Subject: Air-powered bench crimper for wire-end ferrules

Hello,

Our customers build control cabinets and crimp tubular wire-end ferrules by hand all day. They want a pneumatic bench machine worked by a foot valve. We expect to sell 1,000 a year.

It should take tubular ferrules from 0.08 to 10 mm², to DIN 46228 where that covers the size, up to 4.9 mm across and 18 mm long. The operator should go from one size to the next without tools or settings. The crimp must fit a terminal whichever way it is turned, and every size must pass our pull-out test. On 10 mm² we want at least 10 kN of total closing force at 0.5 MPa. Plan for 25 crimps a minute through a full shift.

Shop air is 0.5 to 0.7 MPa, and the machine must stay tight at 0.8 MPa. Our spring-return 5/2 foot valve has two 8 mm hoses, and the machine end must take our G1/4 push-in fittings. There is no mains supply at many benches. The machines work indoors, in the dry.

People carry it between benches and fix it with two M10 bolts. Keep it within 280 mm long, 115 mm wide and 170 mm high, fittings included, and under 4.5 kg. A 12 mm test finger must not reach any moving part.

Parts and assembly should cost us no more than €450. We are a general machine builder with turning, milling, grinding, sheet metal and welding. We buy castings, forgings, extrusions, pressings, mouldings, sintered parts, heat treatment and coatings from local suppliers.

Regards,
Product manager, bench tools

# The design

**What the ferrules and the air supply ask for**

The opening must pass 4.9 mm and close to almost nothing. The closing force must be 10 kN on the largest size at 0.5 MPa. The worst rated load is that same ferrule at 0.7 MPa. The smallest ferrules must not be crushed at the same pressure, because the operator resets nothing.

**Getting 10 kN from a narrow machine**

1. *A cylinder with leverage.* A piston acting directly would need 10,000 / 0.5 = 20,000 mm², a 160 mm bore, and the machine may be only 115 mm wide. I use an 80 mm bore, a 14 mm rod and a 20 mm stroke. The rod side pulls π/4 × (80² − 14²) × 0.5 = 2,436 N, and 3,411 N at 0.7 MPa.

2. *Why not a 63 mm bore.* It pulls 1,482 N. At the leverage of 8.2 that I have on 10 mm², this is 12 kN before losses. I expect friction, play and give to take nearly half, which leaves under 7 kN.

3. *Flat layout.* The cylinder lies under the hood, and a narrow nose in front carries the jaws. The wire enters sideways, so ring, levers and links all move in parallel planes and can be flat plates. Feeding the wire along the rod's axis would need a drive that turns the pull through 90°.

**One opening for every size**

4. *Four jaws in an iris.* A turret of dies would have to be indexed for each size. An iris adjusts itself, and four equal faces give a square that fits a terminal any way round. Six jaws on the same 8.5 mm pivot radius would stand 8.5 mm apart, so their 10 mm seats would run together.

5. *Jaw faces.* Each face is crowned to the arc of its neighbour's tip, radius 11.95 mm, so the square stays closed at the corners. A swing of 30.4° takes the opening from 5.5 to about 0.1 mm. Six ribs, 0.2 mm high, grip the sleeve along 10.5 mm.

6. *Hubs.* On 10 mm² at 0.7 MPa each jaw presses with 3,411 × 8.2 / 4 = 7.0 kN before friction. The shoe on its tail adds 4.4 kN in nearly the same direction, so the hub carries 11.4 kN. Over 9.93 × 5.9 mm that is about 195 MPa. There is no room for bushes, so nitrided hubs run in hardened seats, and grooves in the far side plate bring them oil.

**Less force for smaller ferrules**

7. *A toggle that eases off.* An ordinary knee gains leverage as it closes and would hit the smallest ferrule hardest. Here a lever pair draws the ring's arm down, with its knee tied to the head bolt. Leverage falls from 8.2 on 10 mm² to about 3 when shut. One pressure serves all sizes, and the piston meets a rubber bumper on the smallest.

8. *Links in tension.* Both links pull during the crimp, so they cannot buckle. The thrust link carries 6.8 kN through a 7 × 6 mm waist, 162 MPa. It is 42CrMo4 at 45 HRC.

9. *Ring bearing.* The drive pin pulls the ring down with 5.8 kN. A saddle of 25 mm radius takes this between the side plates, so the jaws do not carry it.

10. *Fine setting.* The drive pin has an eccentric with 0.3 mm throw, locked by a notched disc. It shifts the shut opening to suit the smallest ferrule.

**Keeping the force out of the housing**

11. The force closes through the front cover, two C45 cheeks, the head bolt, the rear pin and the head. Base and hood carry only weight, so the hood can be 1.21 mm sheet and the end plates 1.9 mm aluminium.

12. The side plates fork over the rear pin. Once the guard, head bolt and drive pin are out, the head draws forward for service.

**Keeping fingers out**

13. Two positioner plates cover the iris, with entries of 3.5 mm on the near side and 6 mm on the far side, where 6 and 10 mm² ferrules go in. A chromed channel guards the toggle. A fixed arm cover stands in its mouth, so the gap under the lip does not change as the arm moves.

**How it is made at 1,000 a year**

The cost limit favours flat parts cut by laser over forgings or castings that need their own tools.

- Base, floor plate, hood, lugs, end plates, cheeks, arm cover, positioners: laser cut. The hood is also bent.
- Levers, links, side plates, saddle, ring: 42CrMo4, laser cut, hardened, then ground where they bear. The ring's window is milled first.
- Jaws: milled from 31CrMoV9 and nitrided, which moves them little, so hub and face need no grinding.
- Shoes: turned and milled from 100Cr6, hardened and ground.
- Pins, rod, head bush, piston, spacers, transfer tube: turned. The rod is hard chromed.
- Clevis and head bolt: turned and milled from 42CrMo4 as sold.
- Covers: milled and turned from 6061. Barrel: turned 6061 tube, honed and hard anodised.
- Setting disc: laser cut from spring steel.
- Handle: PA6-GF30, in a two-plate mould without slides. The shape therefore has draft and opens only up and down.
- Guard: two pressings, welded on a mandrel, polished and chromed.
- Bumpers: die-cut NBR.
- Bought: O-rings, guide band, bronze rod bush, air fittings, hardened rollers for knee and lever tail, dowels, clinch nuts, locknuts, screws, washers and clips.

Most steel parts are only blackened, which is enough indoors with oil.

**Order of assembly**

1. Fit seals, bush and bumpers to the covers. Join piston and rod.
2. Close the cylinder with barrel, transfer tube and four tie screws. Test for leaks, then screw in the clevis.
3. Put the floor plate and cylinder on the base.
4. Press the toggle together and pin it to the clevis.
5. Bolt on the cheeks, then fit arm cover, rear pin and guard studs.
6. Slide on the hood from behind and fit the end plates.
7. Nest the jaws in the far side plate. Add ring, shoes, saddle and near plate.
8. Slide in the head. Fit head bolt, drive pin and setting disc.
9. Set the eccentric on the smallest ferrule. Fit guard and positioners.

**Check against the brief**

- Size: met, 250 × 100 × 150 mm with handle and fittings, against 280 × 115 × 170 mm.
- Mass: met, 3.9 kg against 4.5 kg.
- Ferrule range: met at the large end, with 5.5 mm open against 4.9 mm. The small end is to be tested: play adds an estimated 0.2 mm or more to the 0.1 mm left when shut, and the eccentric can take back only about 0.2 mm.
- No tools or settings: missed for 15 and 18 mm sleeves of 6 and 10 mm². The far entry leaves 13.6 mm before the small positioner, which must be unscrewed for them. Its entry must be bored to 6 mm like the far one; whether the smallest ferrules still centre has to be tested.
- Crimp fits any way round: met, a square.
- 10 kN at 0.5 MPa: to be tested. The rated 13 kN assumes less friction; I estimate 11 kN oiled, and below 10 kN when run dry, so the test must also set how often it is oiled.
- Pull-out: missed by my estimate, and to be tested. At 0.5 MPa I estimate only 130 to 150 MPa on 0.5 and 1 mm² ferrules, and copper flows at 200 to 300 MPa. This is the price of the falling leverage, and even 0.7 MPa gives only about 175 to 195 MPa. The jaws must grip over less length: 10.5 × 130 / 200 = 6.8 mm brings these two sizes to 200 to 230 MPa at 0.5 MPa and to 270 to 300 MPa at 0.7 MPa. Larger ferrules then close further, where leverage is lower, so the 10 kN must be worked out again; 10 mm², at 3.5 mm square, still gets only 11,000 / (4 × 3.5 × 6.8) = 116 MPa, so I expect it to miss too. For 200 MPa it needs 19 kN, or a grip of only 11,000 / (4 × 3.5 × 200) = 3.9 mm. Toggle or jaws must be redrawn for that, and the sizes between worked out as well.
- 25 crimps a minute: to be tested. At an estimated 100 mm/s, a full stroke out and back takes 0.4 s of the 2.4 s available. Eight hours make 25 × 60 × 8 = 12,000 crimps; fatigue of the jaw tails has still to be worked out for this, and wear of the hubs measured.
- Tight at 0.8 MPa: to be tested. Hoop stress in the barrel is 0.8 × 80 / (2 × 3.5) = 9 MPa.
- Test finger: missed. The guard's 15 mm sight holes let a finger touch a lever on the far side, and the jaws' ends are exposed when the small positioner is off. The ring's rim also turns uncovered, flush with the head's front. The sight holes need a clear insert, and the rim a fixed strip of sheet from the saddle round to the arm cover. With all sleeves passing the small positioner, it stays on.
- Hoses, ports and supply: met, with two G1/4 ports, push-in fittings for 8 mm hose and no electric parts.
- Bench bolts: met, two 14 mm slots for M10.
- Cost: not costed. Laser-cut plates, bought rollers and few dedicated tools serve it, but parts and assembly must be priced against the €450.

Two more weak spots remain. The hubs are the most loaded bearings and need oil at least daily. A hard object caught near full opening meets a leverage of almost 13 and loads the jaw tails well beyond a normal crimp, so the instructions must forbid it. A ban will not always be kept: the tails must also be worked out for this load at 0.7 MPa, and made stronger if they fail.

None of these changes is in the model that follows yet, and both steps hold up its release:

1. Draw the inserts, the strip and the wider entry, then try the test finger all over the nose, both entries included.
2. Redraw toggle or jaws for the pull-out on 10 mm², and work out the jaw tails. Cut trial jaws with the short grip, then measure force and pull-out on every size, at 0.5 and 0.7 MPa.

design.py (build123d, millimetres) builds the pieces and their assembly, and ends with product, the parts list, where each made piece names the folder of its shop programs. Its other words: bodies: what moves as one, the first standing still; joins: how the copies of a body hold; joints: a tree, each at 0 in the pose drawn; flexible: thin and springy; stops: copies that meet at the end of a range; loops: pins that close a linkage; order: each copy with the way it comes from, and how far; show: about six seconds of the product at work; yearly: how many are made in a year; spec: the ratings, loads, sizes and flows of such a product; drives: what moves each axis; tools: tool points with their payload. Part 1 of 2:

FILE: design.py
"""Pneumatic ferrule crimper, 0.08 to 10 mm2: an air cylinder pulls a toggle, which turns the ring of a four-jaw iris."""
from math import acos, atan2, ceil, degrees, floor, pi, radians, sin, sqrt, tan

from build123d import *


# ---- Holes and fits
CLEAR = {2.5: 2.9, 3: 3.4, 4: 4.5, 6: 6.6}
SINK = {3: 6.8, 4: 9.0, 6: 13.5}  # countersinks for ISO 10642
PITCH = {2.5: 0.45, 3: 0.5, 4: 0.7, 6: 1.0, 8: 1.25}
CORE = {2.5: 2.05, 3: 2.5, 4: 3.3, 6: 5, 8: 6.8}
CLINCH = {4: (5.4, 7.9, 2), 6: (8.7, 11, 4)}  # shank, body and height of the clinch nuts
CLINCH_SHANK_L = 0.9
SMALL_CLIP, LARGE_CLIP = 5, 6  # DIN 6799 grooves
CLIP = {SMALL_CLIP: (11, 0.7), LARGE_CLIP: (12, 0.7)}  # outside and thickness
PIN_PLAY, SHEET_SCATTER = 0.03, 0.15
PRESS_FIT = 0.02
EDGE, THREAD_CHAMFER = 0.3, 0.8
LEAD_IN, LEAD_ANGLE = 1, 30  # where a seal or a bush enters
LEAD_RISE = LEAD_IN * tan(radians(LEAD_ANGLE))
DRILL_POINT = 118

# ---- Fasteners: metric size and length; a screw without a locknut takes medium thread locker
PLATE_M, PLATE_SCREW_L, PLATE_SCREW_FLANGE = 3, 6, 7
POSITIONER_M, POSITIONER_SCREW_L, POSITIONER_WASHER_T = 2.5, 5, 0.8
GUARD_M, GUARD_SCREW_L = 3, 5
GUARD_STUD_L = 4
HEAD_M, HEAD_BOLT_L, HEAD_NUT_HEX_L = 8, 30, 5.5
HEAD_SHANK_L, HEAD_FLATS, HEAD_CORNERS, HEAD_HEX_L = 20, 13, 14.4, 5.3
HOOD_M, HOOD_SCREW_L = 4, 16
HANDLE_M, HANDLE_SCREW_L = 6, 10
MOUNT_M, MOUNT_SCREW_L = 6, 20
TIE_M, TIE_SCREW_L = 6, 80
CHEEK_M, CHEEK_BOLT_L = 6, 30
SPACER_M, SPACER_SCREW_L = 3, 12
LOCK_M, LOCK_SCREW_L = 2.5, 4
WASHER_T = 1.6  # ISO 7089 M8 and ISO 7092 M6

# ---- Base and housing
WIDTH = 100
BASE_T = 6.35  # stock plate
BASE_FRONT = -49.5
SLOT_Y, SLOT_W, SLOT_END = 29.5, 14, -25  # for M10 or M12 bench bolts
SLOT_MOUTH_R, BASE_CORNER_R = 10, 2
FLOOR_TOP = 2 * BASE_T
HOOD_FRONT, HOOD_REAR, HOOD_TOP, HOOD_R = 2, 122, 113.5, 21
HOOD_LENGTH = HOOD_REAR - HOOD_FRONT
HOOD_MID = (HOOD_FRONT + HOOD_REAR) / 2
HOOD_T, HOOD_FLANGE = 1.21, 14
HOOD_SCREWS = [(HOOD_MID + dx, y) for dx in (-32, 32) for y in (-42, 42)]
END_T = 1.9  # stock sheet
WINDOW_W, WINDOW_BOTTOM, WINDOW_TOP, WINDOW_R = 34, 12.5, 106.5, 3
LUG_W, LUG_T, LUG_REACH, LUG_CHAMFER = 9, 3.04, 7, 0.8
LUG_TIP = 3.2  # past the hole; the lugs pass well over the cylinder's covers
END_HOLE = 4  # the wide hole takes up the scatter of the welded lugs
UPPER_LUGS = [(y, HOOD_TOP - HOOD_T - LUG_REACH) for y in (-24, 24)]
LOWER_LUGS = [(y, FLOOR_TOP + HOOD_T + LUG_REACH) for y in (-43.5, 43.5)]
PORT_WINDOW_D = 23

# ---- Handle; lengths count on its flanks, and back, ends and arch are crowned between them
HANDLE_L, HANDLE_W, HANDLE_H, CROWN = 106, 18, 36.5, 0.8
HANDLE_SHOULDER, HANDLE_TOP_L, HANDLE_LEDGE = 15.5, 75, 12.5
GRIP_L, GRIP_H, GRIP_R = 74, 31.5, 4
HANDLE_WALL, HANDLE_EDGE_R, DRAFT = 2.5, 1, 0.6
POCKET_W, POCKET_R = 12.5, 0.8
HANDLE_CENTRES, HANDLE_RIB, FLUTE_L, CORE_R = 90, 1.2, 71.5, 0.6
HANDLE_SCREWS = [HOOD_MID + s * HANDLE_CENTRES / 2 for s in (-1, 1)]

# ---- Cylinder
BORE, STROKE, ROD_D = 80, 20, 14
ROD_CHROME = 0.02
ROD_GROUND_D = ROD_D - PIN_PLAY - 2 * ROD_CHROME
BARREL_D = 87
COVER_W, COVER_H, COVER_R = 94, 88, 16
FOOT_W, FOOT_H, FOOT_R, WAIST_R = 71, 18.5, 7, 10  # the covers narrow to pass the hood's flanges
WELL_W, WELL_R = FOOT_W + 1, 1  # they stand on the base, in a well of the floor plate
AXIS_Z = BASE_T + COVER_H / 2
COVER_FRONT, FRONT_COVER_T, REAR_COVER_T = 31, 18, 24
BARREL_FRONT, BARREL_REAR = COVER_FRONT + FRONT_COVER_T, HOOD_REAR - REAR_COVER_T
BARREL_L = BARREL_REAR - BARREL_FRONT
PISTON_CORD, ROD_CORD, COVER_CORD, SMALL_CORD = 3.5, 2.5, 2, 1.5  # O-rings
SPIGOT_D, SPIGOT_L, SPIGOT_GROOVE_D, SPIGOT_GROOVE_W = 79.9, 5, 76.8, 2.65  # for O-ring 76 x 2
TIES = [(y, z) for y in (-29, 29) for z in (-37, 37)]
TIE_SEAT_D, TIE_SEAT_DEPTH = 11, 6.5
MOUNT_Y, MOUNT_THREAD, MOUNT_DRILL = 18, 15.5, 19
MOUNTS = [(x, s * MOUNT_Y) for x in (COVER_FRONT + FRONT_COVER_T / 2, BARREL_REAR + REAR_COVER_T / 2) for s in (-1, 1)]
BASE_SCREWS = {MOUNT_M: MOUNTS, HOOD_M: HOOD_SCREWS}
BUSH_D, BUSH_L = 18, 14  # ISO 2795 bush 14 x 18 x 14
ROD_HOLE, ROD_SEAL_AT, ROD_GROOVE_D, ROD_GROOVE_W = 14.2, 4, 18.2, 3.3  # for O-ring 14 x 2.5
BUMPER_D, BUMPER_BORE, BUMPER_T, BUMPER_SEAT_D, BUMPER_SUNK = 42, 28, 2, 43, 1
BUSH_AT = FRONT_COVER_T + SPIGOT_L - BUMPER_SUNK - BUSH_L  # behind the rod seal, in the oiled air
PISTON_D, PISTON_L, PISTON_HOLE, NUT_SEAT_D, NUT_SEAT_AT = 79.6, 17, 8.1, 24, 11
PISTON_SEAL_AT, PISTON_GROOVE_D, PISTON_GROOVE_W = 4.3, 74, 4.7  # for O-ring 73 x 3.5
BAND_AT, BAND_W, BAND_GROOVE_D = 12.3, 5.6, 77
BAND_PLAY, BAND_END_PLAY, BAND_GAP = 0.06, 0.1, 2
STUD_SEAL_D, STUD_SEAL_W = 10.4, 2  # for O-ring 8 x 1.5
PISTON_FRONT = BARREL_FRONT + SPIGOT_L + BUMPER_T - BUMPER_SUNK
ROD_THREAD, ROD_STUD_L, ROD_THREAD_L, ROD_TAPPED, ROD_DRILLED = 8, 23, 13, 14, 18
ROD_FLATS, ROD_FLATS_L = 12, 4.5
NUT_ROOM_D, NUT_ROOM_DEPTH = 20, 7

# ---- Air passages
PORT_D, PORT_PITCH, PORT_DEPTH, PORT_CORE, PORT_DRILLED = 13.16, 1.337, 12.5, 11.8, 17  # ISO 228 G1/4
PORT_RISE = 22  # places count across and up from the rod's axis
PORTS = PORT_A, PORT_B = Vector(0, PORT_RISE), Vector(35, PORT_RISE)  # B shuts the iris, A opens it
FEED_D, CAP_FEED = 5, PORT_A + (0, 3)  # it opens outside the bumper
TUBE, TUBE_D, TUBE_BORE = Vector(41, 25), 7.9, 3.5
TUBE_FEED_DEPTH = 10.5  # this hole breaks into the side of port B, below its thread
SLANT_D, SLANT_RUN = 4, 18.5  # drilled at 45 degrees from the rod side to the tube's hole
SLANT_MOUTH_D, SLANT_PILOT_D = 8, 2.5  # the drill starts square on this countersink
SLANT_MOUTH = TUBE - TUBE.normalized() * SLANT_RUN + (0, 0, FRONT_COVER_T + SPIGOT_L)
SLANT_END = TUBE + (0, 0, SLANT_MOUTH.Z - SLANT_RUN)
SLANT = SLANT_END - SLANT_MOUTH
SOCKET_D, SOCKET_DEPTH, TUBE_END_PLAY = 8, 5.5, 0.25
TUBE_L = BARREL_L + 2 * (SOCKET_DEPTH - TUBE_END_PLAY)
TUBE_FRONT = BARREL_FRONT - SOCKET_DEPTH + TUBE_END_PLAY
TUBE_SEAL_AT, TUBE_GROOVE_D, TUBE_GROOVE_W = 2.3, 5.5, 2  # for O-ring 5.5 x 1.5
FITTING_L, FITTING_D, FITTING_BORE, FITTING_STUD_L = 23.5, 14.5, 6, 8
FITTING_FLATS, FITTING_HEX_L, FITTING_GROOVE_D, FITTING_GROOVE = 19, 8, 17, 1.2
COLLAR_D, COLLAR_T, COLLAR_NECK_D, HOSE_D, HOSE_DEPTH = 14, 1.5, 10, 8, 18

# ---- Layers across the nose, from the middle outward
LINK_T, LINK_GAP, SIDE_T = 6, 6.1, 3
POSITIONER_T, CHEEK_T, GUARD_T = 1.52, 3.04, 1.21  # stock sheet
SIDE_IN = LINK_GAP / 2
SIDE_OUT = SIDE_IN + SIDE_T
POSITIONER_OUT = SIDE_OUT + POSITIONER_T
CHEEK_IN = SIDE_OUT + WASHER_T
CHEEK_OUT = CHEEK_IN + CHEEK_T
GUARD_IN = CHEEK_OUT + SHEET_SCATTER  # the guard slides over the thickest cheeks; its screws draw the sides in, which stay flat here
GUARD_OUT = GUARD_IN + GUARD_T

# ---- Places in the side view (x, z)
IRIS = Vector(-80.5, 66)
HEAD_BOLT = Vector(-43, 31)
DRIVE_PIN = Vector(-41, 79.5)
REAR_PIN = Vector(10, 26.5)
CHEEK_BOLTS = [Vector(23, z) for z in (36.5, 82.5)]
GUARD_SCREW = Vector(-27.5, 54.5)
GUARD_STUD = Vector(12.5, 70)
POSITIONER_SCREWS = [Vector(x, 46.5) for x in (-88.5, -70.5)]
SADDLE_SCREWS = [Vector(-64, 30.5), Vector(-53.5, 43.5)]
SADDLE_DOWELS = [Vector(-71.5, 37), Vector(-60, 38)]
SPACERS = [Vector(-1, 86), Vector(24, 93.5)]

# ---- Cheeks: corners as (x, z, radius)
CHEEK_FRONT, CHEEK_BOTTOM, CHEEK_TOP = -55, 15.5, 99
CHEEK_OUTLINE = [(CHEEK_FRONT, CHEEK_BOTTOM, 7), (COVER_FRONT, CHEEK_BOTTOM, 1), (COVER_FRONT, CHEEK_TOP, 1), (3.5, CHEEK_TOP, 6), (CHEEK_FRONT, 55, 5)]
FAR_CHEEK_OUTLINE = [*CHEEK_OUTLINE[:-1], (-18, 83, 5), (-18, 60, 5), CHEEK_OUTLINE[-1]]  # cut back from the setting disc and the sight hole
HEAD_HOLE, CHEEK_BOLT_HOLE = 8.1, 6.1  # reamed
EAR_L, EAR_H = 15, 12  # the front cover's ears between the cheeks

# ---- Guard
GUARD_TOP = 102.5
GUARD_REAR = 17.5
FOLD_R = 2 * GUARD_T
GUARD_FOLD = GUARD_TOP - FOLD_R
GUARD_TOE, GUARD_RAKE, GUARD_BOTTOM = Vector(-58, 48.5), 13.5, 43
GUARD_BROW = GUARD_TOE.X + (GUARD_FOLD - GUARD_TOE.Y) * tan(radians(GUARD_RAKE))
ROOF_W = 2 * (GUARD_OUT - FOLD_R)
LIP_R, LIP_FRONT = 9, -46
LIP_ROOT = GUARD_BROW + (LIP_R - FOLD_R) * tan(radians(90 - GUARD_RAKE) / 2)
LIP_AXIS = Axis((LIP_ROOT, GUARD_TOP - LIP_R), (0, 0, 1))
GUARD_OUTLINE = [(GUARD_TOE.X, GUARD_TOE.Y, 6), (-27, 49.5, 5), (-22, GUARD_BOTTOM, 5), (GUARD_REAR, GUARD_BOTTOM, 3),
                 (GUARD_REAR, GUARD_FOLD, 0), (GUARD_BROW, GUARD_FOLD, LIP_R - FOLD_R)]
NIB_R, NIB_L = 2, 0.7
EMBOSS_H, EMBOSS_BLEND = 2.5, 0.5
EMBOSS_TOP, EMBOSS_STEP, EMBOSS_BOTTOM = 99.2, 52.2, 47.2
EMBOSS_REAR = 8
SCALLOP_R, SCALLOP_ANGLE = 4.5, 20  # the emboss goes round the screw
SCALLOP_APEX = GUARD_SCREW.Y + SCALLOP_R / sin(radians(SCALLOP_ANGLE))
EMBOSS_OUTLINE = [
    (-52.5, EMBOSS_STEP, 4),
    (GUARD_SCREW.X - (SCALLOP_APEX - EMBOSS_STEP) * tan(radians(SCALLOP_ANGLE)), EMBOSS_STEP, 4),
    (GUARD_SCREW.X, SCALLOP_APEX, SCALLOP_R),
    (GUARD_SCREW.X + (SCALLOP_APEX - EMBOSS_BOTTOM) * tan(radians(SCALLOP_ANGLE)), EMBOSS_BOTTOM, 4),
    (EMBOSS_REAR, EMBOSS_BOTTOM, 5), (EMBOSS_REAR, EMBOSS_TOP, 5), (-6, EMBOSS_TOP, 6), (-44.5, 89, 6)]
SIGHT_HOLE, SIGHT_D, SIGHT_FLARE_D = Vector(-30.5, 73), 15, 15.6
SMALL_HOLE, SMALL_HOLE_D = Vector(-35.5, 96.5), 3.5
GUARD_HOLES = [(SIGHT_D, SIGHT_HOLE), (SMALL_HOLE_D, SMALL_HOLE), (CLEAR[GUARD_M], GUARD_SCREW)]
GUARD_FORK_W = 6.2  # it slides onto the stud, so the guard comes off with the housing shut
OIL_HOLE_X, OIL_HOLE_D = -7.5, 6

# ---- Arm cover: it stands still in the guard's mouth, so the gap under the lip never changes; the ring's arm works under it
ARM_COVER_T, SPACER_D = 4.76, 7  # stock sheet that passes between the levers
ARM_COVER_TOP = [(-20, 89, 10), (-64, 89.9, 0.5)]
ARM_COVER_OUTLINE = ARM_COVER_TOP + [(-64, 88.7, 0.5), (-37.5, 87, 6), (-32, 84.5, 6), (-16, 84.5, 6), (OIL_HOLE_X, 81, 3), (2, 81.5, 6),
                                     (14, 89.5, 2), (28.5, 89.5, 3), (28.5, 97.5, 3), (18, 97.5, 10)]
SPACER_L = CHEEK_IN - ARM_COVER_T / 2

# ---- Head
HEAD_R = 24
HEAD_FRONT, HEAD_TOP = IRIS.X - HEAD_R, IRIS.Y + HEAD_R
HEAD_CHIN, CHIN_ANGLE, HEAD_EAR_X, POSITIONER_REAR = 51, 34, -49, -55.5
HEAD_BROW = [(-65.5, HEAD_TOP, 7), (HEAD_FRONT, HEAD_TOP, HEAD_R), (HEAD_FRONT, HEAD_CHIN, 16)]
POSITIONER_OUTLINE = HEAD_BROW + [
    (POSITIONER_REAR, HEAD_CHIN - (POSITIONER_REAR - HEAD_FRONT) * tan(radians(CHIN_ANGLE)), 2), (POSITIONER_REAR, 57, 3),
    (HEAD_EAR_X, 62, 3), (HEAD_EAR_X, 69, 3)]
TANG_BOTTOM, TANG_TOP, TANG_END, TANG_FORK_W = 19, 34, 14, 8.4  # the side plates fork over the rear pin, so the head draws out forward
SIDE_REAR, SIDE_SHOULDER = -52.5, 84  # the side plates close the room under the arm cover, and end ahead of the levers' noses
SIDE_OUTLINE = HEAD_BROW + [
    (HEAD_FRONT + (HEAD_CHIN - TANG_BOTTOM) / tan(radians(CHIN_ANGLE)), TANG_BOTTOM, 5),
    (TANG_END, TANG_BOTTOM, 1), (TANG_END, TANG_TOP, 1), (-27, 39, 10), (SIDE_REAR, 51, 8), (SIDE_REAR, SIDE_SHOULDER, 2)]
SMALL_ENTRY_D, ENTRY_CHAMFER, ENTRY_ANGLE = 3.5, 1.5, 120
LARGE_ENTRY_D = 6  # for DIN 46228 sleeves of 6 and 10 mm2
POSITIONER_HOLE = 2.6  # reamed, so that the screws centre the entry on the iris
HEAD_BUSH_D = 12
SADDLE_R, SADDLE_EDGE_R = 25, 0.5  # the ring's rim turns in the saddle
SADDLE_OUTLINE = [(-85, 46, 0), (-85, 39.3, 0.5), (-62, 23.8, 3), (-55, 31, 5), (-55, 37.5, 3), (-49, 41.5, 3), (-49, 48, 4), (-70, 52, 0)]
DOWEL_D, DOWEL_L, DOWEL_TIGHT, DOWEL_FREE = 5, 12, 4.99, 5.02  # the holes in the saddle and in the side plates
OILER_D, OILER = 2, Vector(0, 18)  # from the iris axis; oil enters here through the far side of the head
OIL_RING_R, OIL_GROOVE_DEPTH = 14, 0.3  # a groove in the far side plate leads it over shoes and hubs, and down to the saddle
OIL_RUNS = [(OILER, Vector(0, OIL_RING_R - EDGE)), (Vector(0, EDGE - OIL_RING_R), Vector(0, -SADDLE_R))]

# ---- Iris; a jaw's sizes count from its pivot, x along its tail, as seen from the far side
JAWS, PIVOT_R, IRIS_PLAY, SEAT_PLAY = 4, 8.5, 0.03, 0.07
IRIS_TILT = 35  # the ring's pockets lie where it bends least
JAW_OPEN, JAW_SWING = 30.6, 30.4  # from open, the swing at which the tips would meet, and the swing that the stroke gives
SEAT_D, NOSE_HOLE = 10, 16  # each jaw's own hub turns in a seat of both side plates, and its nose reaches through them
HUB_R = (SEAT_D - SEAT_PLAY) / 2
JAW_TIP, TIP_ANGLE, TIP_WEDGE, NOTCH_WEDGE, NOTCH_L = 8.45, 210, 70, 80, 1.5
NOSE_W, NECK_R, ROOT_R, HEEL_R, STEP_R = 12, 1.7, 2.5, 3.5, 0.762  # the step's fillet is that of a 0.03 inch bull-nose mill
TAIL_TOP, TAIL_W, TAIL_END, TAIL_END_R, STEP_ANGLE = 1, 5, 11, 0.8, 60
TAIL_UNDER, TAIL_MID = TAIL_TOP - TAIL_W, TAIL_TOP - TAIL_W / 2
RIBS, RIB_PITCH, RIB_H, GROOVE_D = 6, 2, 0.2, 3.175  # grooves of a 1/8 inch ball, so that a sleeve slides over the ribs
GROOVE_LEVELS = [(k - RIBS / 2) * RIB_PITCH for k in range(RIBS + 1)]
RIB_LEVELS = [z + RIB_PITCH / 2 for z in GROOVE_LEVELS[:-1]]  # the tip is notched here, and its teeth run in the next jaw's grooves
GROOVE_LIFT = GROOVE_D / 2 - RIB_H
GROOVE_RUN_OUT = 1.5  # degrees past the tip's travel
SHOE_D, SHOE_R, SHOE_FLOOR = 11, 14.5, 4.3
SHOE_SOLE, SHOE_MOUTH, SHOE_EDGE_R = 2.9, 0.3, 0.2  # the loaded flank reaches further, and its edge is rounded
SEAT_RELIEF = 1.1  # on the tail's side only, a seat is chamfered for the fillet at the jaw's step
RING_R, BELLY = SADDLE_R - IRIS_PLAY / 2, Vector(7, -7)  # the rim swells this way to its journal
RING_BORE, HUB_PLAY, RING_OVERRUN, HORN_R = 21, 0.15, 1, 0.3
ARM_R, ARM_BASE, ARM_BASE_R, ARM_ROOT_R = 7, Vector(6, 4.2), 19, 8

# ---- Toggle: it draws the ring's arm down, away from the guard's lip; its leverage falls with the ferrule's size, from 8.2 on 10 mm2 to 3 on the smallest
DRIVE_PIN_D, LINK_PIN_D, KNEE_PIN_D, KNEE_PIN_L = 8, 6, 9, 14
LEVER_KNEE, LEVER_TAIL = 15.5, Vector(27, -23)  # from the drive pin, x toward the knee
THRUST_L, PUSH_L = 45, 21
LEVER_R, LEVER_CROOK_R = 11.5, 6
LEVER_NOSE = [(-2.7, LEVER_R, 5), (-9, -4.5, 1.5), (2, -9, 6)]
KNEE_R, KNEE_CROWN, EYE_R, THRUST_FOOT_R, THRUST_W = 8, 2, 6, 10.5, 7
OIL_WAY_D, OIL_WAY_ANGLE = 1.5, 45  # into the knee's eye and the ring's, each under a hole in the arm cover
CLEVIS_W, CLEVIS_NOSE, CLEVIS_THROAT, CLEVIS_L, CLEVIS_STUD_L = 10, 6.5, 7.5, 13, 11
RELIEF_D, RELIEF_L = 6.3, 2.5  # ends the clevis's thread
PIN_HEAD_T, PIN_HEAD_RIM, PIN_END, PIN_END_PLAY, CLIP_GROOVE_W = 1.2, 1.25, 1.2, 0.2, 0.75
UNDERCUT_W, UNDERCUT = 0.8, 0.15  # the grinding wheel runs out under each pin's head
CLEVIS_PIN_SIZES = (LINK_PIN_D, CLEVIS_W, SMALL_CLIP)  # hole, grip and clip
REAR_PIN_SIZES = (HEAD_HOLE, 2 * (CHEEK_OUT + SHEET_SCATTER), LARGE_CLIP)

# ---- Setting: the drive pin is eccentric in the ring's eye; turning it shifts the shut iris by 0.2 either way, to suit a trial crimp of the smallest ferrule
THROW, NEAR_JOURNAL_D, FAR_JOURNAL_D, PIN_FLATS = 0.3, 9, 7, 5.5
DISC_R, DISC_T, DISC_PLAY = 8.5, 1.52, 0.1
NOTCHES, NOTCH_D = 11, 2.7  # an odd number, so the disc refitted half round gives half steps
LOCK_ANGLE = 90  # the lock screw keeps clear of the guard's far sight hole
JOURNAL = Vector(-THROW, 0)
LOCK_SCREW = JOURNAL + Vector(DISC_R, 0).rotate(Axis.Z, LOCK_ANGLE)
DRIVE_PIN_SIZES = (FAR_JOURNAL_D, 2 * SIDE_OUT + DISC_T, SMALL_CLIP)
DRIVE_PIN_STEPS = [(NEAR_JOURNAL_D, Vector(), SIDE_T), (DRIVE_PIN_D, -JOURNAL, SIDE_OUT + LINK_T / 2)]  # hole, centre and reach from the head

# ---- Ratings
RATED_BAR, TOP_BAR = 5, 7  # one pressure serves all sizes: the toggle eases off on small ferrules, and the stroke ends on the smallest
PROOF_BAR = 8  # the cylinder's leak test
CRIMP_N = 13000  # the four jaws together, at the rated pressure
STALL = 10.5  # about the stroke at which a 10 mm2 ferrule stops the piston
PISTON_AREA = pi * BORE**2 / 4
PULL_AREA = PISTON_AREA - pi * ROD_D**2 / 4


# ---- Positions of the mechanism
def polar(length, angle):
    return Vector(length, 0).rotate(Axis.Z, angle)


def heading(way):
    return degrees(atan2(way.Y, way.X))


def apex(a, from_a, b, from_b):
    """The place so far from a and from b, left of the way from a to b."""
    base = (b - a).length
    return a + polar(from_a, heading(b - a) + degrees(acos((from_a**2 + base**2 - from_b**2) / (2 * from_a * base))))


# A jaw's face is crowned to the arc on which its neighbour's tip passes, so the square stays shut at every size
TIP = polar(JAW_TIP, TIP_ANGLE)
FACE_CENTRE = TIP.rotate(Axis.Z, -360 / JAWS)
FACE_R, FACE_START = (TIP - FACE_CENTRE).length, heading(TIP - FACE_CENTRE)
TOOTH_TIP = FACE_CENTRE + polar(FACE_R, FACE_START - degrees(RIB_H / FACE_R))
FLANK_ANGLE, NOTCH_ANGLE = (FACE_START + 90 + wedge for wedge in (TIP_WEDGE, NOTCH_WEDGE))


def iris_axis(swing):
    """As a jaw sees it, with the jaws swung so far from open."""
    return polar(PIVOT_R, TIP_ANGLE + JAW_OPEN - swing)


def half_opening(swing):
    """From the iris axis to each jaw's ribs."""
    return (iris_axis(swing) - FACE_CENTRE).length - FACE_R


def shoe_place(swing):
    """Where a shoe stands on its jaw's tail."""
    axis = iris_axis(swing)
    return Vector(axis.X + sqrt(SHOE_R**2 - (axis.Y - TAIL_MID) ** 2), TAIL_MID)


def shoe_angle(swing):
    """About the iris axis, from a jaw's pivot to its shoe."""
    return heading(shoe_place(swing) - iris_axis(swing)) - heading(-iris_axis(swing))


def toggle(turn):
    """Drive pin, knee, lever tail and clevis pin, with the ring turned so far from open."""
    pin = IRIS + (DRIVE_PIN - IRIS).rotate(Axis.Z, -turn)
    knee = apex(pin, LEVER_KNEE, HEAD_BOLT, THRUST_L)
    tail = pin + LEVER_TAIL.rotate(Axis.Z, heading(knee - pin))
    return pin, knee, tail, Vector(tail.X + sqrt(PUSH_L**2 - (tail.Y - AXIS_Z) ** 2), AXIS_Z)


RING_TURN = shoe_angle(JAW_SWING) - shoe_angle(0)
SHOE_SLIDE = (shoe_place(0) - shoe_place(JAW_SWING)).X
_, KNEE, TAIL_PIN, CLEVIS_PIN = toggle(0)
LEVER_ANGLE = heading(KNEE - DRIVE_PIN)
ROD_FRONT = CLEVIS_PIN.X + CLEVIS_L
ROD_L = PISTON_FRONT - ROD_FRONT
QUARTERS = [IRIS_TILT + k * 360 / JAWS for k in range(JAWS)]
JAW_ANGLES = [q + heading(-iris_axis(0)) for q in QUARTERS]
PIVOTS = [IRIS + polar(PIVOT_R, q) for q in QUARTERS]
POCKET_ANGLE = IRIS_TILT - shoe_angle(0)
SHOES = [IRIS + polar(SHOE_R, q - shoe_angle(0)) for q in QUARTERS]
RELIEFS = [place - IRIS + polar(SEAT_RELIEF, angle) for place, angle in zip(PIVOTS, JAW_ANGLES)]
COVER_OILERS = [(DRIVE_PIN + polar(ARM_R, OIL_WAY_ANGLE)).X, (KNEE + polar(KNEE_R + KNEE_CROWN, heading(KNEE - HEAD_BOLT))).X, OIL_HOLE_X]

UP = (Align.CENTER, Align.CENTER, Align.MIN)
DOWN = (Align.CENTER, Align.CENTER, Align.MAX)


# ---- Sketches and features that several pieces share
def outline(corners, origin=Vector()):
    """A polygon through corners (x, y, radius), anticlockwise, seen from origin."""
    points = [Vector(x, y) - origin for x, y, _ in corners]
    with BuildSketch(mode=Mode.PRIVATE) as shape:
        Polygon(*points, align=None)
        for point, (_, _, radius) in zip(points, corners):
            if radius:
                fillet(shape.vertices().sort_by_distance(point)[0], radius)
    return shape.sketch


def strap(a, radius_a, b, radius_b):
    """Two eyes and the tangents between them."""
    way, spread = heading(b - a), degrees(acos((radius_a - radius_b) / (b - a).length))
    with BuildSketch(mode=Mode.PRIVATE) as shape:
        with BuildLine():
            first = CenterArc(a, radius_a, way + spread, 360 - 2 * spread)
            second = CenterArc(b, radius_b, way - spread, 2 * spread)
            Line(first @ 1, second @ 0)
            Line(second @ 1, first @ 0)
        make_face()
    return shape.sketch


def fork(centre, width, end):
    """A slot from centre to the edge at x = end, with a lead-in at its mouth."""
    with BuildSketch(mode=Mode.PRIVATE) as shape:
        with Locations((end, centre.Y)):
            SlotCenterToCenter(2 * (end - centre.X), width)
            RegularPolygon(width / 2 + LEAD_IN, 4)
    return shape.sketch


def arch(inset, bottom, bottom_r):
    """The housing's cross section, so far inside its skin."""
    y, top = WIDTH / 2 - inset, HOOD_TOP - inset
    return outline([(-y, bottom, bottom_r), (y, bottom, bottom_r), (y, top, HOOD_R - inset), (-y, top, HOOD_R - inset)])


def cover_outline():
    half = [(FOOT_W / 2, -COVER_H / 2, FOOT_R), (FOOT_W / 2, FOOT_H - COVER_H / 2, WAIST_R),
            (COVER_W / 2, FOOT_H + (COVER_W - FOOT_W - COVER_H) / 2, FOOT_R), (COVER_W / 2, COVER_H / 2, COVER_R)]
    return outline(half + [(-x, y, r) for x, y, r in reversed(half)])


def hexagon(flats):
    with BuildSketch(mode=Mode.PRIVATE) as shape:
        RegularPolygon(flats / 2, 6, major_radius=False)
    return shape.sketch


def ring(outside, bore, length, align=UP):
    with BuildPart(mode=Mode.PRIVATE) as part:
        Cylinder(outside / 2, length, align=align)
        Hole(bore / 2)
    return part.part


def groove(outside, root, width):
    return ring(outside, root, width, Align.CENTER)


def drilling(d, depth, thread=0, thread_depth=0):
    """A blind hole along -z with its drill point, tapped if a thread is given."""
    with BuildPart(mode=Mode.PRIVATE) as part:
        Cylinder(d / 2, depth, align=DOWN)
        with Locations((0, 0, -depth)):
            Cone(0, d / 2, d / 2 / tan(radians(DRILL_POINT / 2)), align=DOWN)
        if thread:
            Cylinder(thread / 2, thread_depth, align=DOWN)
    return part.part


def socket(d, depth):
    """A flat-bottomed seat along -z with a lead-in."""
    with BuildPart(mode=Mode.PRIVATE) as part:
        Cylinder(d / 2, depth, align=DOWN)
        Cone(d / 2, d / 2 + LEAD_RISE, LEAD_IN, align=DOWN)
    return part.part


def spigot():
    """Centres the barrel, and carries its seal and a bumper; it stands on z = 0."""
    with BuildPart(mode=Mode.PRIVATE) as part:
        Cylinder(SPIGOT_D / 2, SPIGOT_L, align=UP)
        chamfer(part.edges().sort_by(Axis.Z)[-1], EDGE)
        with Locations((0, 0, SPIGOT_L / 2)):
            add(groove(BORE, SPIGOT_GROOVE_D, SPIGOT_GROOVE_W), mode=Mode.SUBTRACT)
        with Locations((0, 0, SPIGOT_L - BUMPER_SUNK)):
            Cylinder(BUMPER_SEAT_D / 2, BUMPER_SUNK, align=UP, mode=Mode.SUBTRACT)
    return part.part


# ---- Base and housing
def make_base():
    half = [(HOOD_REAR, WIDTH / 2, 0), (BASE_FRONT, WIDTH / 2, BASE_CORNER_R), (BASE_FRONT, SLOT_Y + SLOT_W / 2, SLOT_MOUTH_R),
            (SLOT_END - SLOT_W / 2, SLOT_Y + SLOT_W / 2, 0), (SLOT_END - SLOT_W / 2, SLOT_Y - SLOT_W / 2, 0),
            (BASE_FRONT, SLOT_Y - SLOT_W / 2, SLOT_MOUTH_R)]
    with BuildPart() as part:
        extrude(outline(half + [(x, -y, r) for x, y, r in reversed(half)]), BASE_T)
        with Locations(*[(SLOT_END - SLOT_W / 2, s * SLOT_Y) for s in (-1, 1)]):
            Hole(SLOT_W / 2)
        for size, places in BASE_SCREWS.items():  # countersunk from below
            with Locations(*[Location(place, (180, 0, 0)) for place in places]):
                CounterSinkHole(CLEAR[size] / 2, SINK[size] / 2, counter_sink_angle=90)
    return part.part


def make_floor_plate():
    half = [(COVER_FRONT - WELL_R, WELL_W / 2, WELL_R), (HOOD_REAR, WELL_W / 2, 0), (HOOD_REAR, WIDTH / 2, 0), (HOOD_FRONT, WIDTH / 2, 0)]
    with BuildPart() as part:
        extrude(outline(half + [(x, -y, r) for x, y, r in reversed(half)]), BASE_T)
        with Locations(*HOOD_SCREWS):
            Hole(CLEAR[HOOD_M] / 2)
    return part.part


def make_hood():
    with BuildPart() as part:
        with BuildSketch(Plane.YZ.offset(HOOD_FRONT)):
            add(arch(0, FLOOR_TOP, 2 * HOOD_T))
            add(arch(HOOD_T, FLOOR_TOP + HOOD_T, HOOD_T), mode=Mode.SUBTRACT)
            with Locations((0, FLOOR_TOP)):
                Rectangle(WIDTH - 2 * HOOD_FLANGE, 4 * HOOD_T, mode=Mode.SUBTRACT)
        extrude(amount=HOOD_LENGTH)
        with Locations(*[(x, y, FLOOR_TOP + HOOD_T) for x, y in HOOD_SCREWS]):
            Hole(CLINCH[HOOD_M][0] / 2, HOOD_T)
        with Locations(*[(x, 0, HOOD_TOP) for x in HANDLE_SCREWS]):
            Hole(CLINCH[HANDLE_M][0] / 2, HOOD_T)
    return part.part


def make_hood_lug():
    with BuildPart() as part:
        with BuildSketch() as shape:
            with Locations((0, LUG_TIP)):
                Rectangle(LUG_W, LUG_REACH + LUG_TIP, align=(Align.CENTER, Align.MAX))
            fillet(shape.vertices().group_by(Axis.Y)[-1], LUG_TIP)
            chamfer(shape.vertices().group_by(Axis.Y)[0], LUG_CHAMFER)
        extrude(amount=LUG_T)
        Hole(PLATE_M / 2)
    return part.part


def end_plate():
    with BuildPart(mode=Mode.PRIVATE) as part:
        extrude(arch(0, BASE_T, 0), END_T)
        with Locations(*UPPER_LUGS, *LOWER_LUGS):
            Hole(END_HOLE / 2)
    return part.part


def make_front_plate():
    with BuildPart() as part:
        add(end_plate())
        with BuildSketch():
            with Locations((0, (WINDOW_BOTTOM + WINDOW_TOP) / 2)):
                RectangleRounded(WINDOW_W, WINDOW_TOP - WINDOW_BOTTOM, WINDOW_R)
        extrude(amount=END_T, mode=Mode.SUBTRACT)
    return part.part


def make_rear_plate():
    with BuildPart() as part:
        add(end_plate())
        with Locations(*[port + (0, AXIS_Z) for port in PORTS]):
            Hole(PORT_WINDOW_D / 2)
    return part.part


def handle_side(crown):
    """The bridge in side view, so much fuller than on its flanks; the feet run on below z = 0."""
    lean, eaves = tan(radians(DRAFT)), HANDLE_H - CROWN
    half = [(GRIP_L / 2 - GRIP_H * lean, GRIP_H, GRIP_R), (GRIP_L / 2, -CROWN, 0), (HANDLE_L / 2, -CROWN, 0),
            (HANDLE_L / 2 - HANDLE_SHOULDER * lean, HANDLE_SHOULDER, 0), (HANDLE_TOP_L / 2, eaves, 0)]
    with BuildSketch(mode=Mode.PRIVATE) as shape:
        add(outline(half + [(-x, z, r) for x, z, r in reversed(half)]))
        if crown:
            offset(amount=crown, kind=Kind.INTERSECTION)
    return shape.sketch


def make_handle():
    with BuildPart() as part:
        loft([Location((0, side * HANDLE_W / 2, 0), (90 + side * DRAFT, 0, 0)) * handle_side(crown) for side, crown in ((-1, 0), (0, CROWN), (1, 0))])
        split(bisect_by=Plane.XY)
        fillet(part.edges().filter_by(lambda edge: edge.center().Z > 1), HANDLE_EDGE_R)
        with BuildSketch(Plane.XY.offset(HANDLE_LEDGE)):  # open pocket in each leg
            with GridLocations(HANDLE_CENTRES + POCKET_W, 0, 2, 1):
                RectangleRounded(2 * POCKET_W, POCKET_W, POCKET_R)
        extrude(amount=HANDLE_H, taper=-DRAFT, mode=Mode.SUBTRACT)
        with BuildSketch(Plane.XY.offset(HANDLE_LEDGE)):  # wells for the screw heads
            with GridLocations(HANDLE_CENTRES, 0, 2, 1):
                RectangleRounded(POCKET_W, POCKET_W, POCKET_R)
        extrude(amount=HANDLE_WALL - HANDLE_LEDGE, taper=DRAFT, mode=Mode.SUBTRACT)
        fillet(part.edges(Select.LAST).group_by(Axis.Z)[0], CORE_R)
        with GridLocations(HANDLE_CENTRES, 0, 2, 1):
            Hole(CLEAR[HANDLE_M] / 2)
        with BuildSketch(Plane.XY.offset(GRIP_H - GRIP_R)):  # two flutes core the bar from below
            with GridLocations(0, (POCKET_W + HANDLE_RIB) / 2, 1, 2):
                RectangleRounded(FLUTE_L, (POCKET_W - HANDLE_RIB) / 2, POCKET_R)
        extrude(amount=HANDLE_H - HANDLE_WALL - GRIP_H + GRIP_R, taper=DRAFT, mode=Mode.SUBTRACT)
        fillet(part.edges(Select.LAST).group_by(Axis.Z)[-1], CORE_R)
    return part.part


# ---- Cylinder: each piece lies along its own z, which points to the rear
def make_front_cover():
    with BuildPart() as part:
        extrude(cover_outline(), FRONT_COVER_T)
        with Locations((0, 0, FRONT_COVER_T)):
            add(spigot())
        with Locations(*[(0, bolt.Y - AXIS_Z) for bolt in CHEEK_BOLTS]):
            Box(2 * CHEEK_IN, EAR_H, EAR_L, align=DOWN)
        with Locations(*[Location((0, bolt.Y - AXIS_Z, bolt.X - COVER_FRONT), (0, 90, 0)) for bolt in CHEEK_BOLTS]):
            Hole(CHEEK_BOLT_HOLE / 2)
        Hole(ROD_HOLE / 2)
        with Locations((0, 0, BUSH_AT + BUSH_L)):
            add(socket(BUSH_D, BUSH_L), mode=Mode.SUBTRACT)
        with Locations((0, 0, ROD_SEAL_AT)):
            Cylinder(ROD_GROOVE_D / 2, ROD_GROOVE_W, mode=Mode.SUBTRACT)
        with Locations(*TIES):
            Hole(TIE_M / 2)
        with Locations(*[Location((s * MOUNT_Y, -COVER_H / 2, FRONT_COVER_T / 2), (90, 0, 0)) for s in (-1, 1)]):
            add(drilling(CORE[MOUNT_M], MOUNT_DRILL, MOUNT_M, MOUNT_THREAD), mode=Mode.SUBTRACT)
        with Locations(TUBE + (0, 0, FRONT_COVER_T)):  # from the transfer tube to the rod side
            add(socket(SOCKET_D, SOCKET_DEPTH), mode=Mode.SUBTRACT)
            add(drilling(FEED_D, FRONT_COVER_T - SLANT_END.Z), mode=Mode.SUBTRACT)
        with Locations(SLANT_MOUTH):
            add(drilling(SLANT_PILOT_D, SLANT_MOUTH_D / 2), mode=Mode.SUBTRACT)
            Cone(0, SLANT_MOUTH_D / 2, SLANT_MOUTH_D / 2, align=DOWN, mode=Mode.SUBTRACT)
        with Locations(Plane(SLANT_MOUTH, z_dir=-SLANT)):
            add(drilling(SLANT_D, SLANT.length), mode=Mode.SUBTRACT)
    return part.part


def make_rear_cover():
    with BuildPart() as part:
        extrude(cover_outline(), REAR_COVER_T)
        add(spigot(), rotation=(180, 0, 0))
        with Locations((0, 0, -SPIGOT_L)):
            Cylinder(NUT_ROOM_D / 2, NUT_ROOM_DEPTH, align=UP, mode=Mode.SUBTRACT)
        with Locations(*[(y, z, REAR_COVER_T) for y, z in TIES]):
            CounterBoreHole(CLEAR[TIE_M] / 2, TIE_SEAT_D / 2, TIE_SEAT_DEPTH)
        with Locations(*[Location((s * MOUNT_Y, -COVER_H / 2, REAR_COVER_T / 2), (90, 0, 0)) for s in (-1, 1)]):
            add(drilling(CORE[MOUNT_M], MOUNT_DRILL, MOUNT_M, MOUNT_THREAD), mode=Mode.SUBTRACT)
        with Locations(*[port + (0, 0, REAR_COVER_T) for port in PORTS]):
            CounterBoreHole(PORT_CORE / 2, PORT_D / 2, PORT_DEPTH, PORT_DRILLED)
        with Locations(CAP_FEED):  # from port A to the cap side
            Hole(FEED_D / 2)
        with Locations(Location(TUBE, (180, 0, 0))):  # from port B to the transfer tube
            add(socket(SOCKET_D, SOCKET_DEPTH), mode=Mode.SUBTRACT)
            add(drilling(FEED_D, TUBE_FEED_DEPTH), mode=Mode.SUBTRACT)
    return part.part


def make_barrel():
    mouth = BORE / 2 + LEAD_RISE
    with BuildPart() as part:
        with BuildSketch(Plane.XZ):
            Polygon((mouth, 0), (BARREL_D / 2, 0), (BARREL_D / 2, BARREL_L), (mouth, BARREL_L), (BORE / 2, BARREL_L - LEAD_IN), (BORE / 2, LEAD_IN), align=None)
        revolve()
    return part.part


def make_piston():
    with BuildPart() as part:
        Cylinder(PISTON_D / 2, PISTON_L, align=UP)
        chamfer(part.edges().filter_by(GeomType.CIRCLE), EDGE)
        with Locations((0, 0, PISTON_SEAL_AT)):
            add(groove(BORE, PISTON_GROOVE_D, PISTON_GROOVE_W), mode=Mode.SUBTRACT)
        with Locations((0, 0, BAND_AT)):
            add(groove(BORE, BAND_GROOVE_D, BAND_W), mode=Mode.SUBTRACT)
        with Locations((0, 0, PISTON_L)):
            CounterBoreHole(PISTON_HOLE / 2, NUT_SEAT_D / 2, PISTON_L - NUT_SEAT_AT)
        Cylinder(STUD_SEAL_D / 2, STUD_SEAL_W, align=UP, mode=Mode.SUBTRACT)
    return part.part


def make_piston_rod():
    with BuildPart() as part:
        Cylinder(ROD_GROUND_D / 2, ROD_L, align=UP)
        Cylinder(ROD_THREAD / 2, ROD_L + ROD_STUD_L, align=UP)
        ends = part.edges().filter_by(GeomType.CIRCLE).sort_by(Axis.Z)
        chamfer([ends[0], ends[-1]], THREAD_CHAMFER)
        add(drilling(CORE[ROD_THREAD], ROD_DRILLED, ROD_THREAD, ROD_TAPPED), rotation=(180, 0, 0), mode=Mode.SUBTRACT)
        with GridLocations(ROD_FLATS + ROD_D, 0, 2, 1):  # spanner flats
            Box(ROD_D, ROD_D, ROD_FLATS_L, align=UP, mode=Mode.SUBTRACT)
    return part.part


def make_transfer_tube():
    with BuildPart() as part:
        Cylinder(TUBE_D / 2, TUBE_L, align=UP)
        chamfer(part.edges().filter_by(GeomType.CIRCLE), EDGE)
        with Locations((0, 0, TUBE_SEAL_AT), (0, 0, TUBE_L - TUBE_SEAL_AT)):
            add(groove(SOCKET_D, TUBE_GROOVE_D, TUBE_GROOVE_W), mode=Mode.SUBTRACT)
        Hole(TUBE_BORE / 2)
    return part.part


def make_bumper():
    with BuildPart() as part:
        Cylinder(BUMPER_D / 2, BUMPER_T, align=UP)
        Hole(BUMPER_BORE / 2)
    return part.part


def make_clevis():
    """The pin's axis is x; the stud is drawn tight on the rod's end, with thread locker."""
    with BuildPart() as part:
        with Locations((0, 0, -CLEVIS_NOSE)):
            Cylinder(ROD_D / 2, CLEVIS_NOSE + CLEVIS_L, align=UP)
        Cylinder(ROD_THREAD / 2, CLEVIS_L + CLEVIS_STUD_L, align=UP)
        ends = part.edges().filter_by(GeomType.CIRCLE).sort_by(Axis.Z)
        chamfer([ends[0], ends[-1]], THREAD_CHAMFER)
        with Locations((0, 0, CLEVIS_L)):
            add(ring(ROD_D, RELIEF_D, RELIEF_L), mode=Mode.SUBTRACT)
        with Locations((0, 0, CLEVIS_THROAT)):
            Box(LINK_GAP, 2 * ROD_D, 2 * ROD_D, align=DOWN, mode=Mode.SUBTRACT)
        with GridLocations(CLEVIS_W + ROD_D, 0, 2, 1):
            Box(ROD_D, ROD_D, 2 * CLEVIS_L, mode=Mode.SUBTRACT)
        with Locations(Rot(0, 90, 0)):
            Hole(LINK_PIN_D / 2)
    return part.part


# ---- Nose and toggle: each piece lies in its side view, its thickness along z
def cheek(corners):
    with BuildPart(mode=Mode.PRIVATE) as part:
        extrude(outline(corners), CHEEK_T)
        with Locations(HEAD_BOLT, REAR_PIN):
            Hole(HEAD_HOLE / 2)
        with Locations(*CHEEK_BOLTS):
            Hole(CHEEK_BOLT_HOLE / 2)
        with Locations(GUARD_SCREW, GUARD_STUD):
            Hole(GUARD_M / 2)
    return part.part


def make_cheek():
    return cheek(CHEEK_OUTLINE)


def make_far_cheek():
    with BuildPart() as part:
        add(cheek(FAR_CHEEK_OUTLINE))
        with Locations(*[Location(place, (180, 0, 0)) for place in SPACERS]):
            CounterSinkHole(CLEAR[SPACER_M] / 2, SINK[SPACER_M] / 2, counter_sink_angle=90)
    return part.part


def embossed_block(inside):
    """A block under z = 0 whose top is the inner or outer face of the guard's side, with the raised panel and its flared hole."""
    inset = inside * GUARD_T * tan(radians(45 / 2))
    with BuildPart(mode=Mode.PRIVATE) as part:
        with BuildSketch():
            add(outline(EMBOSS_OUTLINE))
            if inside:
                offset(amount=-inset)
        extrude(amount=EMBOSS_H)
        draft(part.faces().filter_by(Plane.XY, reverse=True), Plane.XY, 45)
        with Locations(SIGHT_HOLE):
            Cone(SIGHT_FLARE_D / 2 + inset, SIGHT_FLARE_D / 2 + inset + EMBOSS_H, EMBOSS_H, align=UP, mode=Mode.SUBTRACT)
            Box(2 * WIDTH, 2 * WIDTH, 2 * EMBOSS_H, align=DOWN)
        fillet(part.edges().group_by(Axis.Z)[-1], EMBOSS_BLEND + (not inside) * GUARD_T)
        foot = part.edges().filter_by_position(Axis.Z, -0.01, 0.01).filter_by(lambda edge: edge.length < WIDTH)
        fillet(foot, EMBOSS_BLEND + inside * GUARD_T)
    return part.part

def guard_side():
    """The embossed side with its fold, which runs on into the lip's rounded edge above a slit."""
    with BuildPart(mode=Mode.PRIVATE) as lip_edge:
        with BuildSketch(Plane.ZY.offset(-LIP_ROOT)):
            with Locations((ROOF_W / 2, GUARD_FOLD)):
                Circle(FOLD_R)
            with Locations((ROOF_W / 2, GUARD_TOP - GUARD_T)):
                Rectangle(FOLD_R, FOLD_R, align=Align.MIN, mode=Mode.INTERSECT)
        revolve(axis=LIP_AXIS, revolution_arc=90)
        split(bisect_by=Plane.YZ.offset(LIP_FRONT))
    with BuildPart(mode=Mode.PRIVATE) as part:
        with Locations((0, 0, GUARD_OUT)):
            add(embossed_block(inside=False))
        with Locations((0, 0, GUARD_IN)):
            add(embossed_block(inside=True), mode=Mode.SUBTRACT)
        extrude(outline(GUARD_OUTLINE), 2 * GUARD_OUT, mode=Mode.INTERSECT)
        extrude(fork(GUARD_STUD, GUARD_FORK_W, GUARD_REAR), 2 * GUARD_OUT, mode=Mode.SUBTRACT)
        for d, place in GUARD_HOLES:
            with Locations(place):
                Hole(d / 2)
        with BuildSketch(Plane.ZY.offset(-LIP_ROOT)):
            with Locations((ROOF_W / 2, GUARD_FOLD)):
                Circle(FOLD_R)
                Circle(FOLD_R - GUARD_T, mode=Mode.SUBTRACT)
                Rectangle(FOLD_R, FOLD_R, align=Align.MIN, mode=Mode.INTERSECT)
        extrude(amount=LIP_ROOT - GUARD_REAR)
        add(lip_edge.part)
    return part.part


def make_near_guard():
    # The embossed channel is two pressings, welded along the far fold on a copper mandrel that sets the width and has a pin in the sight holes
    with BuildPart() as part:
        with BuildSketch(Plane.ZY.offset(-LIP_ROOT)) as roof:
            with Locations((0, GUARD_TOP - GUARD_T / 2)):
                Rectangle(ROOF_W, GUARD_T)
        revolve(axis=LIP_AXIS, revolution_arc=90)
        with BuildSketch(Plane.XZ):  # the lip's edge with its nib, seen from above
            with Locations((LIP_FRONT, 0)):
                Rectangle(LIP_R, WIDTH, align=(Align.MIN, Align.CENTER))
            with Locations((LIP_FRONT - NIB_L + NIB_R, 0)):
                Circle(NIB_R)
        extrude(amount=-HOOD_TOP, mode=Mode.INTERSECT)
        extrude(roof.sketch, LIP_ROOT - GUARD_REAR)
        with Locations(Location((OIL_HOLE_X, GUARD_TOP, 0), (-90, 0, 0))):
            Hole(OIL_HOLE_D / 2)
        add(guard_side())
    return part.part


def make_far_guard():
    with BuildPart() as part:
        add(guard_side())
        mirror(about=Plane.XY, mode=Mode.REPLACE)
    return part.part


def make_arm_cover():
    with BuildPart() as part:
        extrude(outline(ARM_COVER_OUTLINE), ARM_COVER_T)
        with Locations(*SPACERS):
            Hole(SPACER_M / 2)
        with Locations(*[Location((x, HEAD_TOP, ARM_COVER_T / 2), (90, 0, 0)) for x in COVER_OILERS]):
            Hole(OILER_D / 2)
    return part.part


def make_spacer():
    with BuildPart() as part:
        Cylinder(SPACER_D / 2, SPACER_L, align=UP)
        Hole(CLEAR[SPACER_M] / 2)
    return part.part


def lever(journal):
    knee, belly = Vector(LEVER_KNEE, 0), LEVER_NOSE[-1][1]
    with BuildPart(mode=Mode.PRIVATE) as part:
        with BuildSketch() as shape:
            add(outline(LEVER_NOSE + [(LEVER_KNEE, belly, 0), (LEVER_KNEE, LEVER_R, 0)]))
            add(strap(knee, LEVER_R, LEVER_TAIL, EYE_R))
            fillet(shape.vertices().sort_by_distance((LEVER_KNEE / 2, belly))[0], LEVER_CROOK_R)
        extrude(amount=SIDE_T)
        for d, place in ((journal, JOURNAL), (KNEE_PIN_D - PRESS_FIT, knee), (LINK_PIN_D - PRESS_FIT, LEVER_TAIL)):
            with Locations(place):
                Hole(d / 2)
    return part.part


def make_near_lever():
    return lever(NEAR_JOURNAL_D)


def make_far_lever():
    with BuildPart() as part:
        add(lever(FAR_JOURNAL_D))
        with Locations(LOCK_SCREW):
            Hole(LOCK_M / 2)
    return part.part


def oil_way(angle):
    """Out of an eye at the origin, halfway through a link's thickness."""
    with BuildPart(mode=Mode.PRIVATE) as part:
        with Locations(Plane((0, 0, LINK_T / 2), z_dir=polar(1, angle))):
            Cylinder(OIL_WAY_D / 2, 2 * ARM_R, align=UP)
    return part.part


def make_thrust_link():
    with BuildPart() as part:
        with BuildSketch() as shape:
            Rectangle(THRUST_L, THRUST_W, align=(Align.MIN, Align.CENTER))
            Circle(THRUST_FOOT_R)
            with Locations((THRUST_L + KNEE_CROWN / 2, 0)):
                SlotCenterToCenter(KNEE_CROWN, 2 * KNEE_R)
            fillet(shape.vertices().filter_by(lambda corner: 1 < abs(corner.Y) < THRUST_W), THRUST_FOOT_R)
        extrude(amount=LINK_T)
        Hole(HEAD_BUSH_D / 2)
        with Locations((THRUST_L, 0)):
            Hole((KNEE_PIN_D + PIN_PLAY) / 2)
            add(oil_way(0), mode=Mode.SUBTRACT)
    return part.part


def make_push_link():
    with BuildPart() as part:
        extrude(strap(Vector(), EYE_R, Vector(PUSH_L, 0), EYE_R), LINK_T)
        with Locations((0, 0), (PUSH_L, 0)):
            Hole((LINK_PIN_D + PIN_PLAY) / 2)
    return part.part


def pin_length(grip):
    return grip + PIN_END_PLAY + CLIP_GROOVE_W + PIN_END


def headed_pin(d, grip, clip, steps=()):
    """The head stands on z = 0, with any thicker steps under it; the groove for a DIN 6799 clip lies past the grip."""
    steps = [*steps, (d, Vector(), pin_length(grip))]
    neck = steps[0][0]
    with BuildPart(mode=Mode.PRIVATE) as part:
        Cylinder(neck / 2 + PIN_HEAD_RIM, PIN_HEAD_T, align=UP)
        for hole, centre, reach in steps:
            with Locations(centre):
                Cylinder((hole - PIN_PLAY) / 2, reach, align=DOWN)
        ends = part.edges().filter_by(GeomType.CIRCLE).sort_by(Axis.Z)
        chamfer([ends[0], ends[-1]], EDGE)
        add(ring(neck, neck - 2 * UNDERCUT, UNDERCUT_W, DOWN), mode=Mode.SUBTRACT)
        with Locations((0, 0, -grip - PIN_END_PLAY)):
            add(ring(d, clip, CLIP_GROOVE_W, DOWN), mode=Mode.SUBTRACT)
    return part.part


def make_clevis_pin():
    return headed_pin(*CLEVIS_PIN_SIZES)


def make_drive_pin():
    with BuildPart() as part:
        add(headed_pin(*DRIVE_PIN_SIZES, DRIVE_PIN_STEPS))
        with Locations((0, 0, -2 * SIDE_OUT)), GridLocations(PIN_FLATS + FAR_JOURNAL_D, 0, 2, 1):  # flats for the setting disc
            Box(FAR_JOURNAL_D, FAR_JOURNAL_D, FAR_JOURNAL_D, align=DOWN, mode=Mode.SUBTRACT)
    return part.part


def make_setting_disc():
    """The lock screw stands in one of its notches."""
    with BuildPart() as part:
        with BuildSketch():
            Circle(DISC_R)
            with PolarLocations(DISC_R, NOTCHES, LOCK_ANGLE):
                Circle(NOTCH_D / 2, mode=Mode.SUBTRACT)
        extrude(amount=DISC_T)
        with BuildSketch():
            Circle((FAR_JOURNAL_D + 2 * DISC_PLAY) / 2)
            Rectangle(PIN_FLATS + DISC_PLAY, 2 * DISC_R, mode=Mode.INTERSECT)
        extrude(amount=DISC_T, mode=Mode.SUBTRACT)
    return part.part


def make_rear_pin():
    return headed_pin(*REAR_PIN_SIZES)


def make_head_bolt():
    """Its plain shank carries the thrust link's bush and both side plates."""
    with BuildPart() as part:
        Cylinder(HEAD_CORNERS / 2, HEAD_HEX_L, align=UP)
        chamfer(part.edges().sort_by(Axis.Z)[-1], THREAD_CHAMFER)
        extrude(hexagon(HEAD_FLATS), HEAD_HEX_L, mode=Mode.INTERSECT)
        Cylinder((HEAD_HOLE - PIN_PLAY) / 2, HEAD_SHANK_L, align=DOWN)
        Cylinder(HEAD_M / 2, HEAD_BOLT_L, align=DOWN)
        chamfer(part.edges().sort_by(Axis.Z)[0], THREAD_CHAMFER)
    return part.part


def make_head_bush():
    with BuildPart() as part:
        Cylinder((HEAD_BUSH_D - PIN_PLAY) / 2, LINK_GAP, align=UP)
        chamfer(part.edges().filter_by(GeomType.CIRCLE), EDGE)
        Hole(HEAD_HOLE / 2)
    return part.part


# ---- Head: each plate's origin is the iris axis
def jaw_window(seat):
    """The hole for the jaws' noses, with a seat of this size for each hub."""
    with BuildSketch(mode=Mode.PRIVATE) as shape:
        Circle(NOSE_HOLE / 2)
        with PolarLocations(PIVOT_R, JAWS, IRIS_TILT):
            Circle(seat / 2)
    return shape.sketch
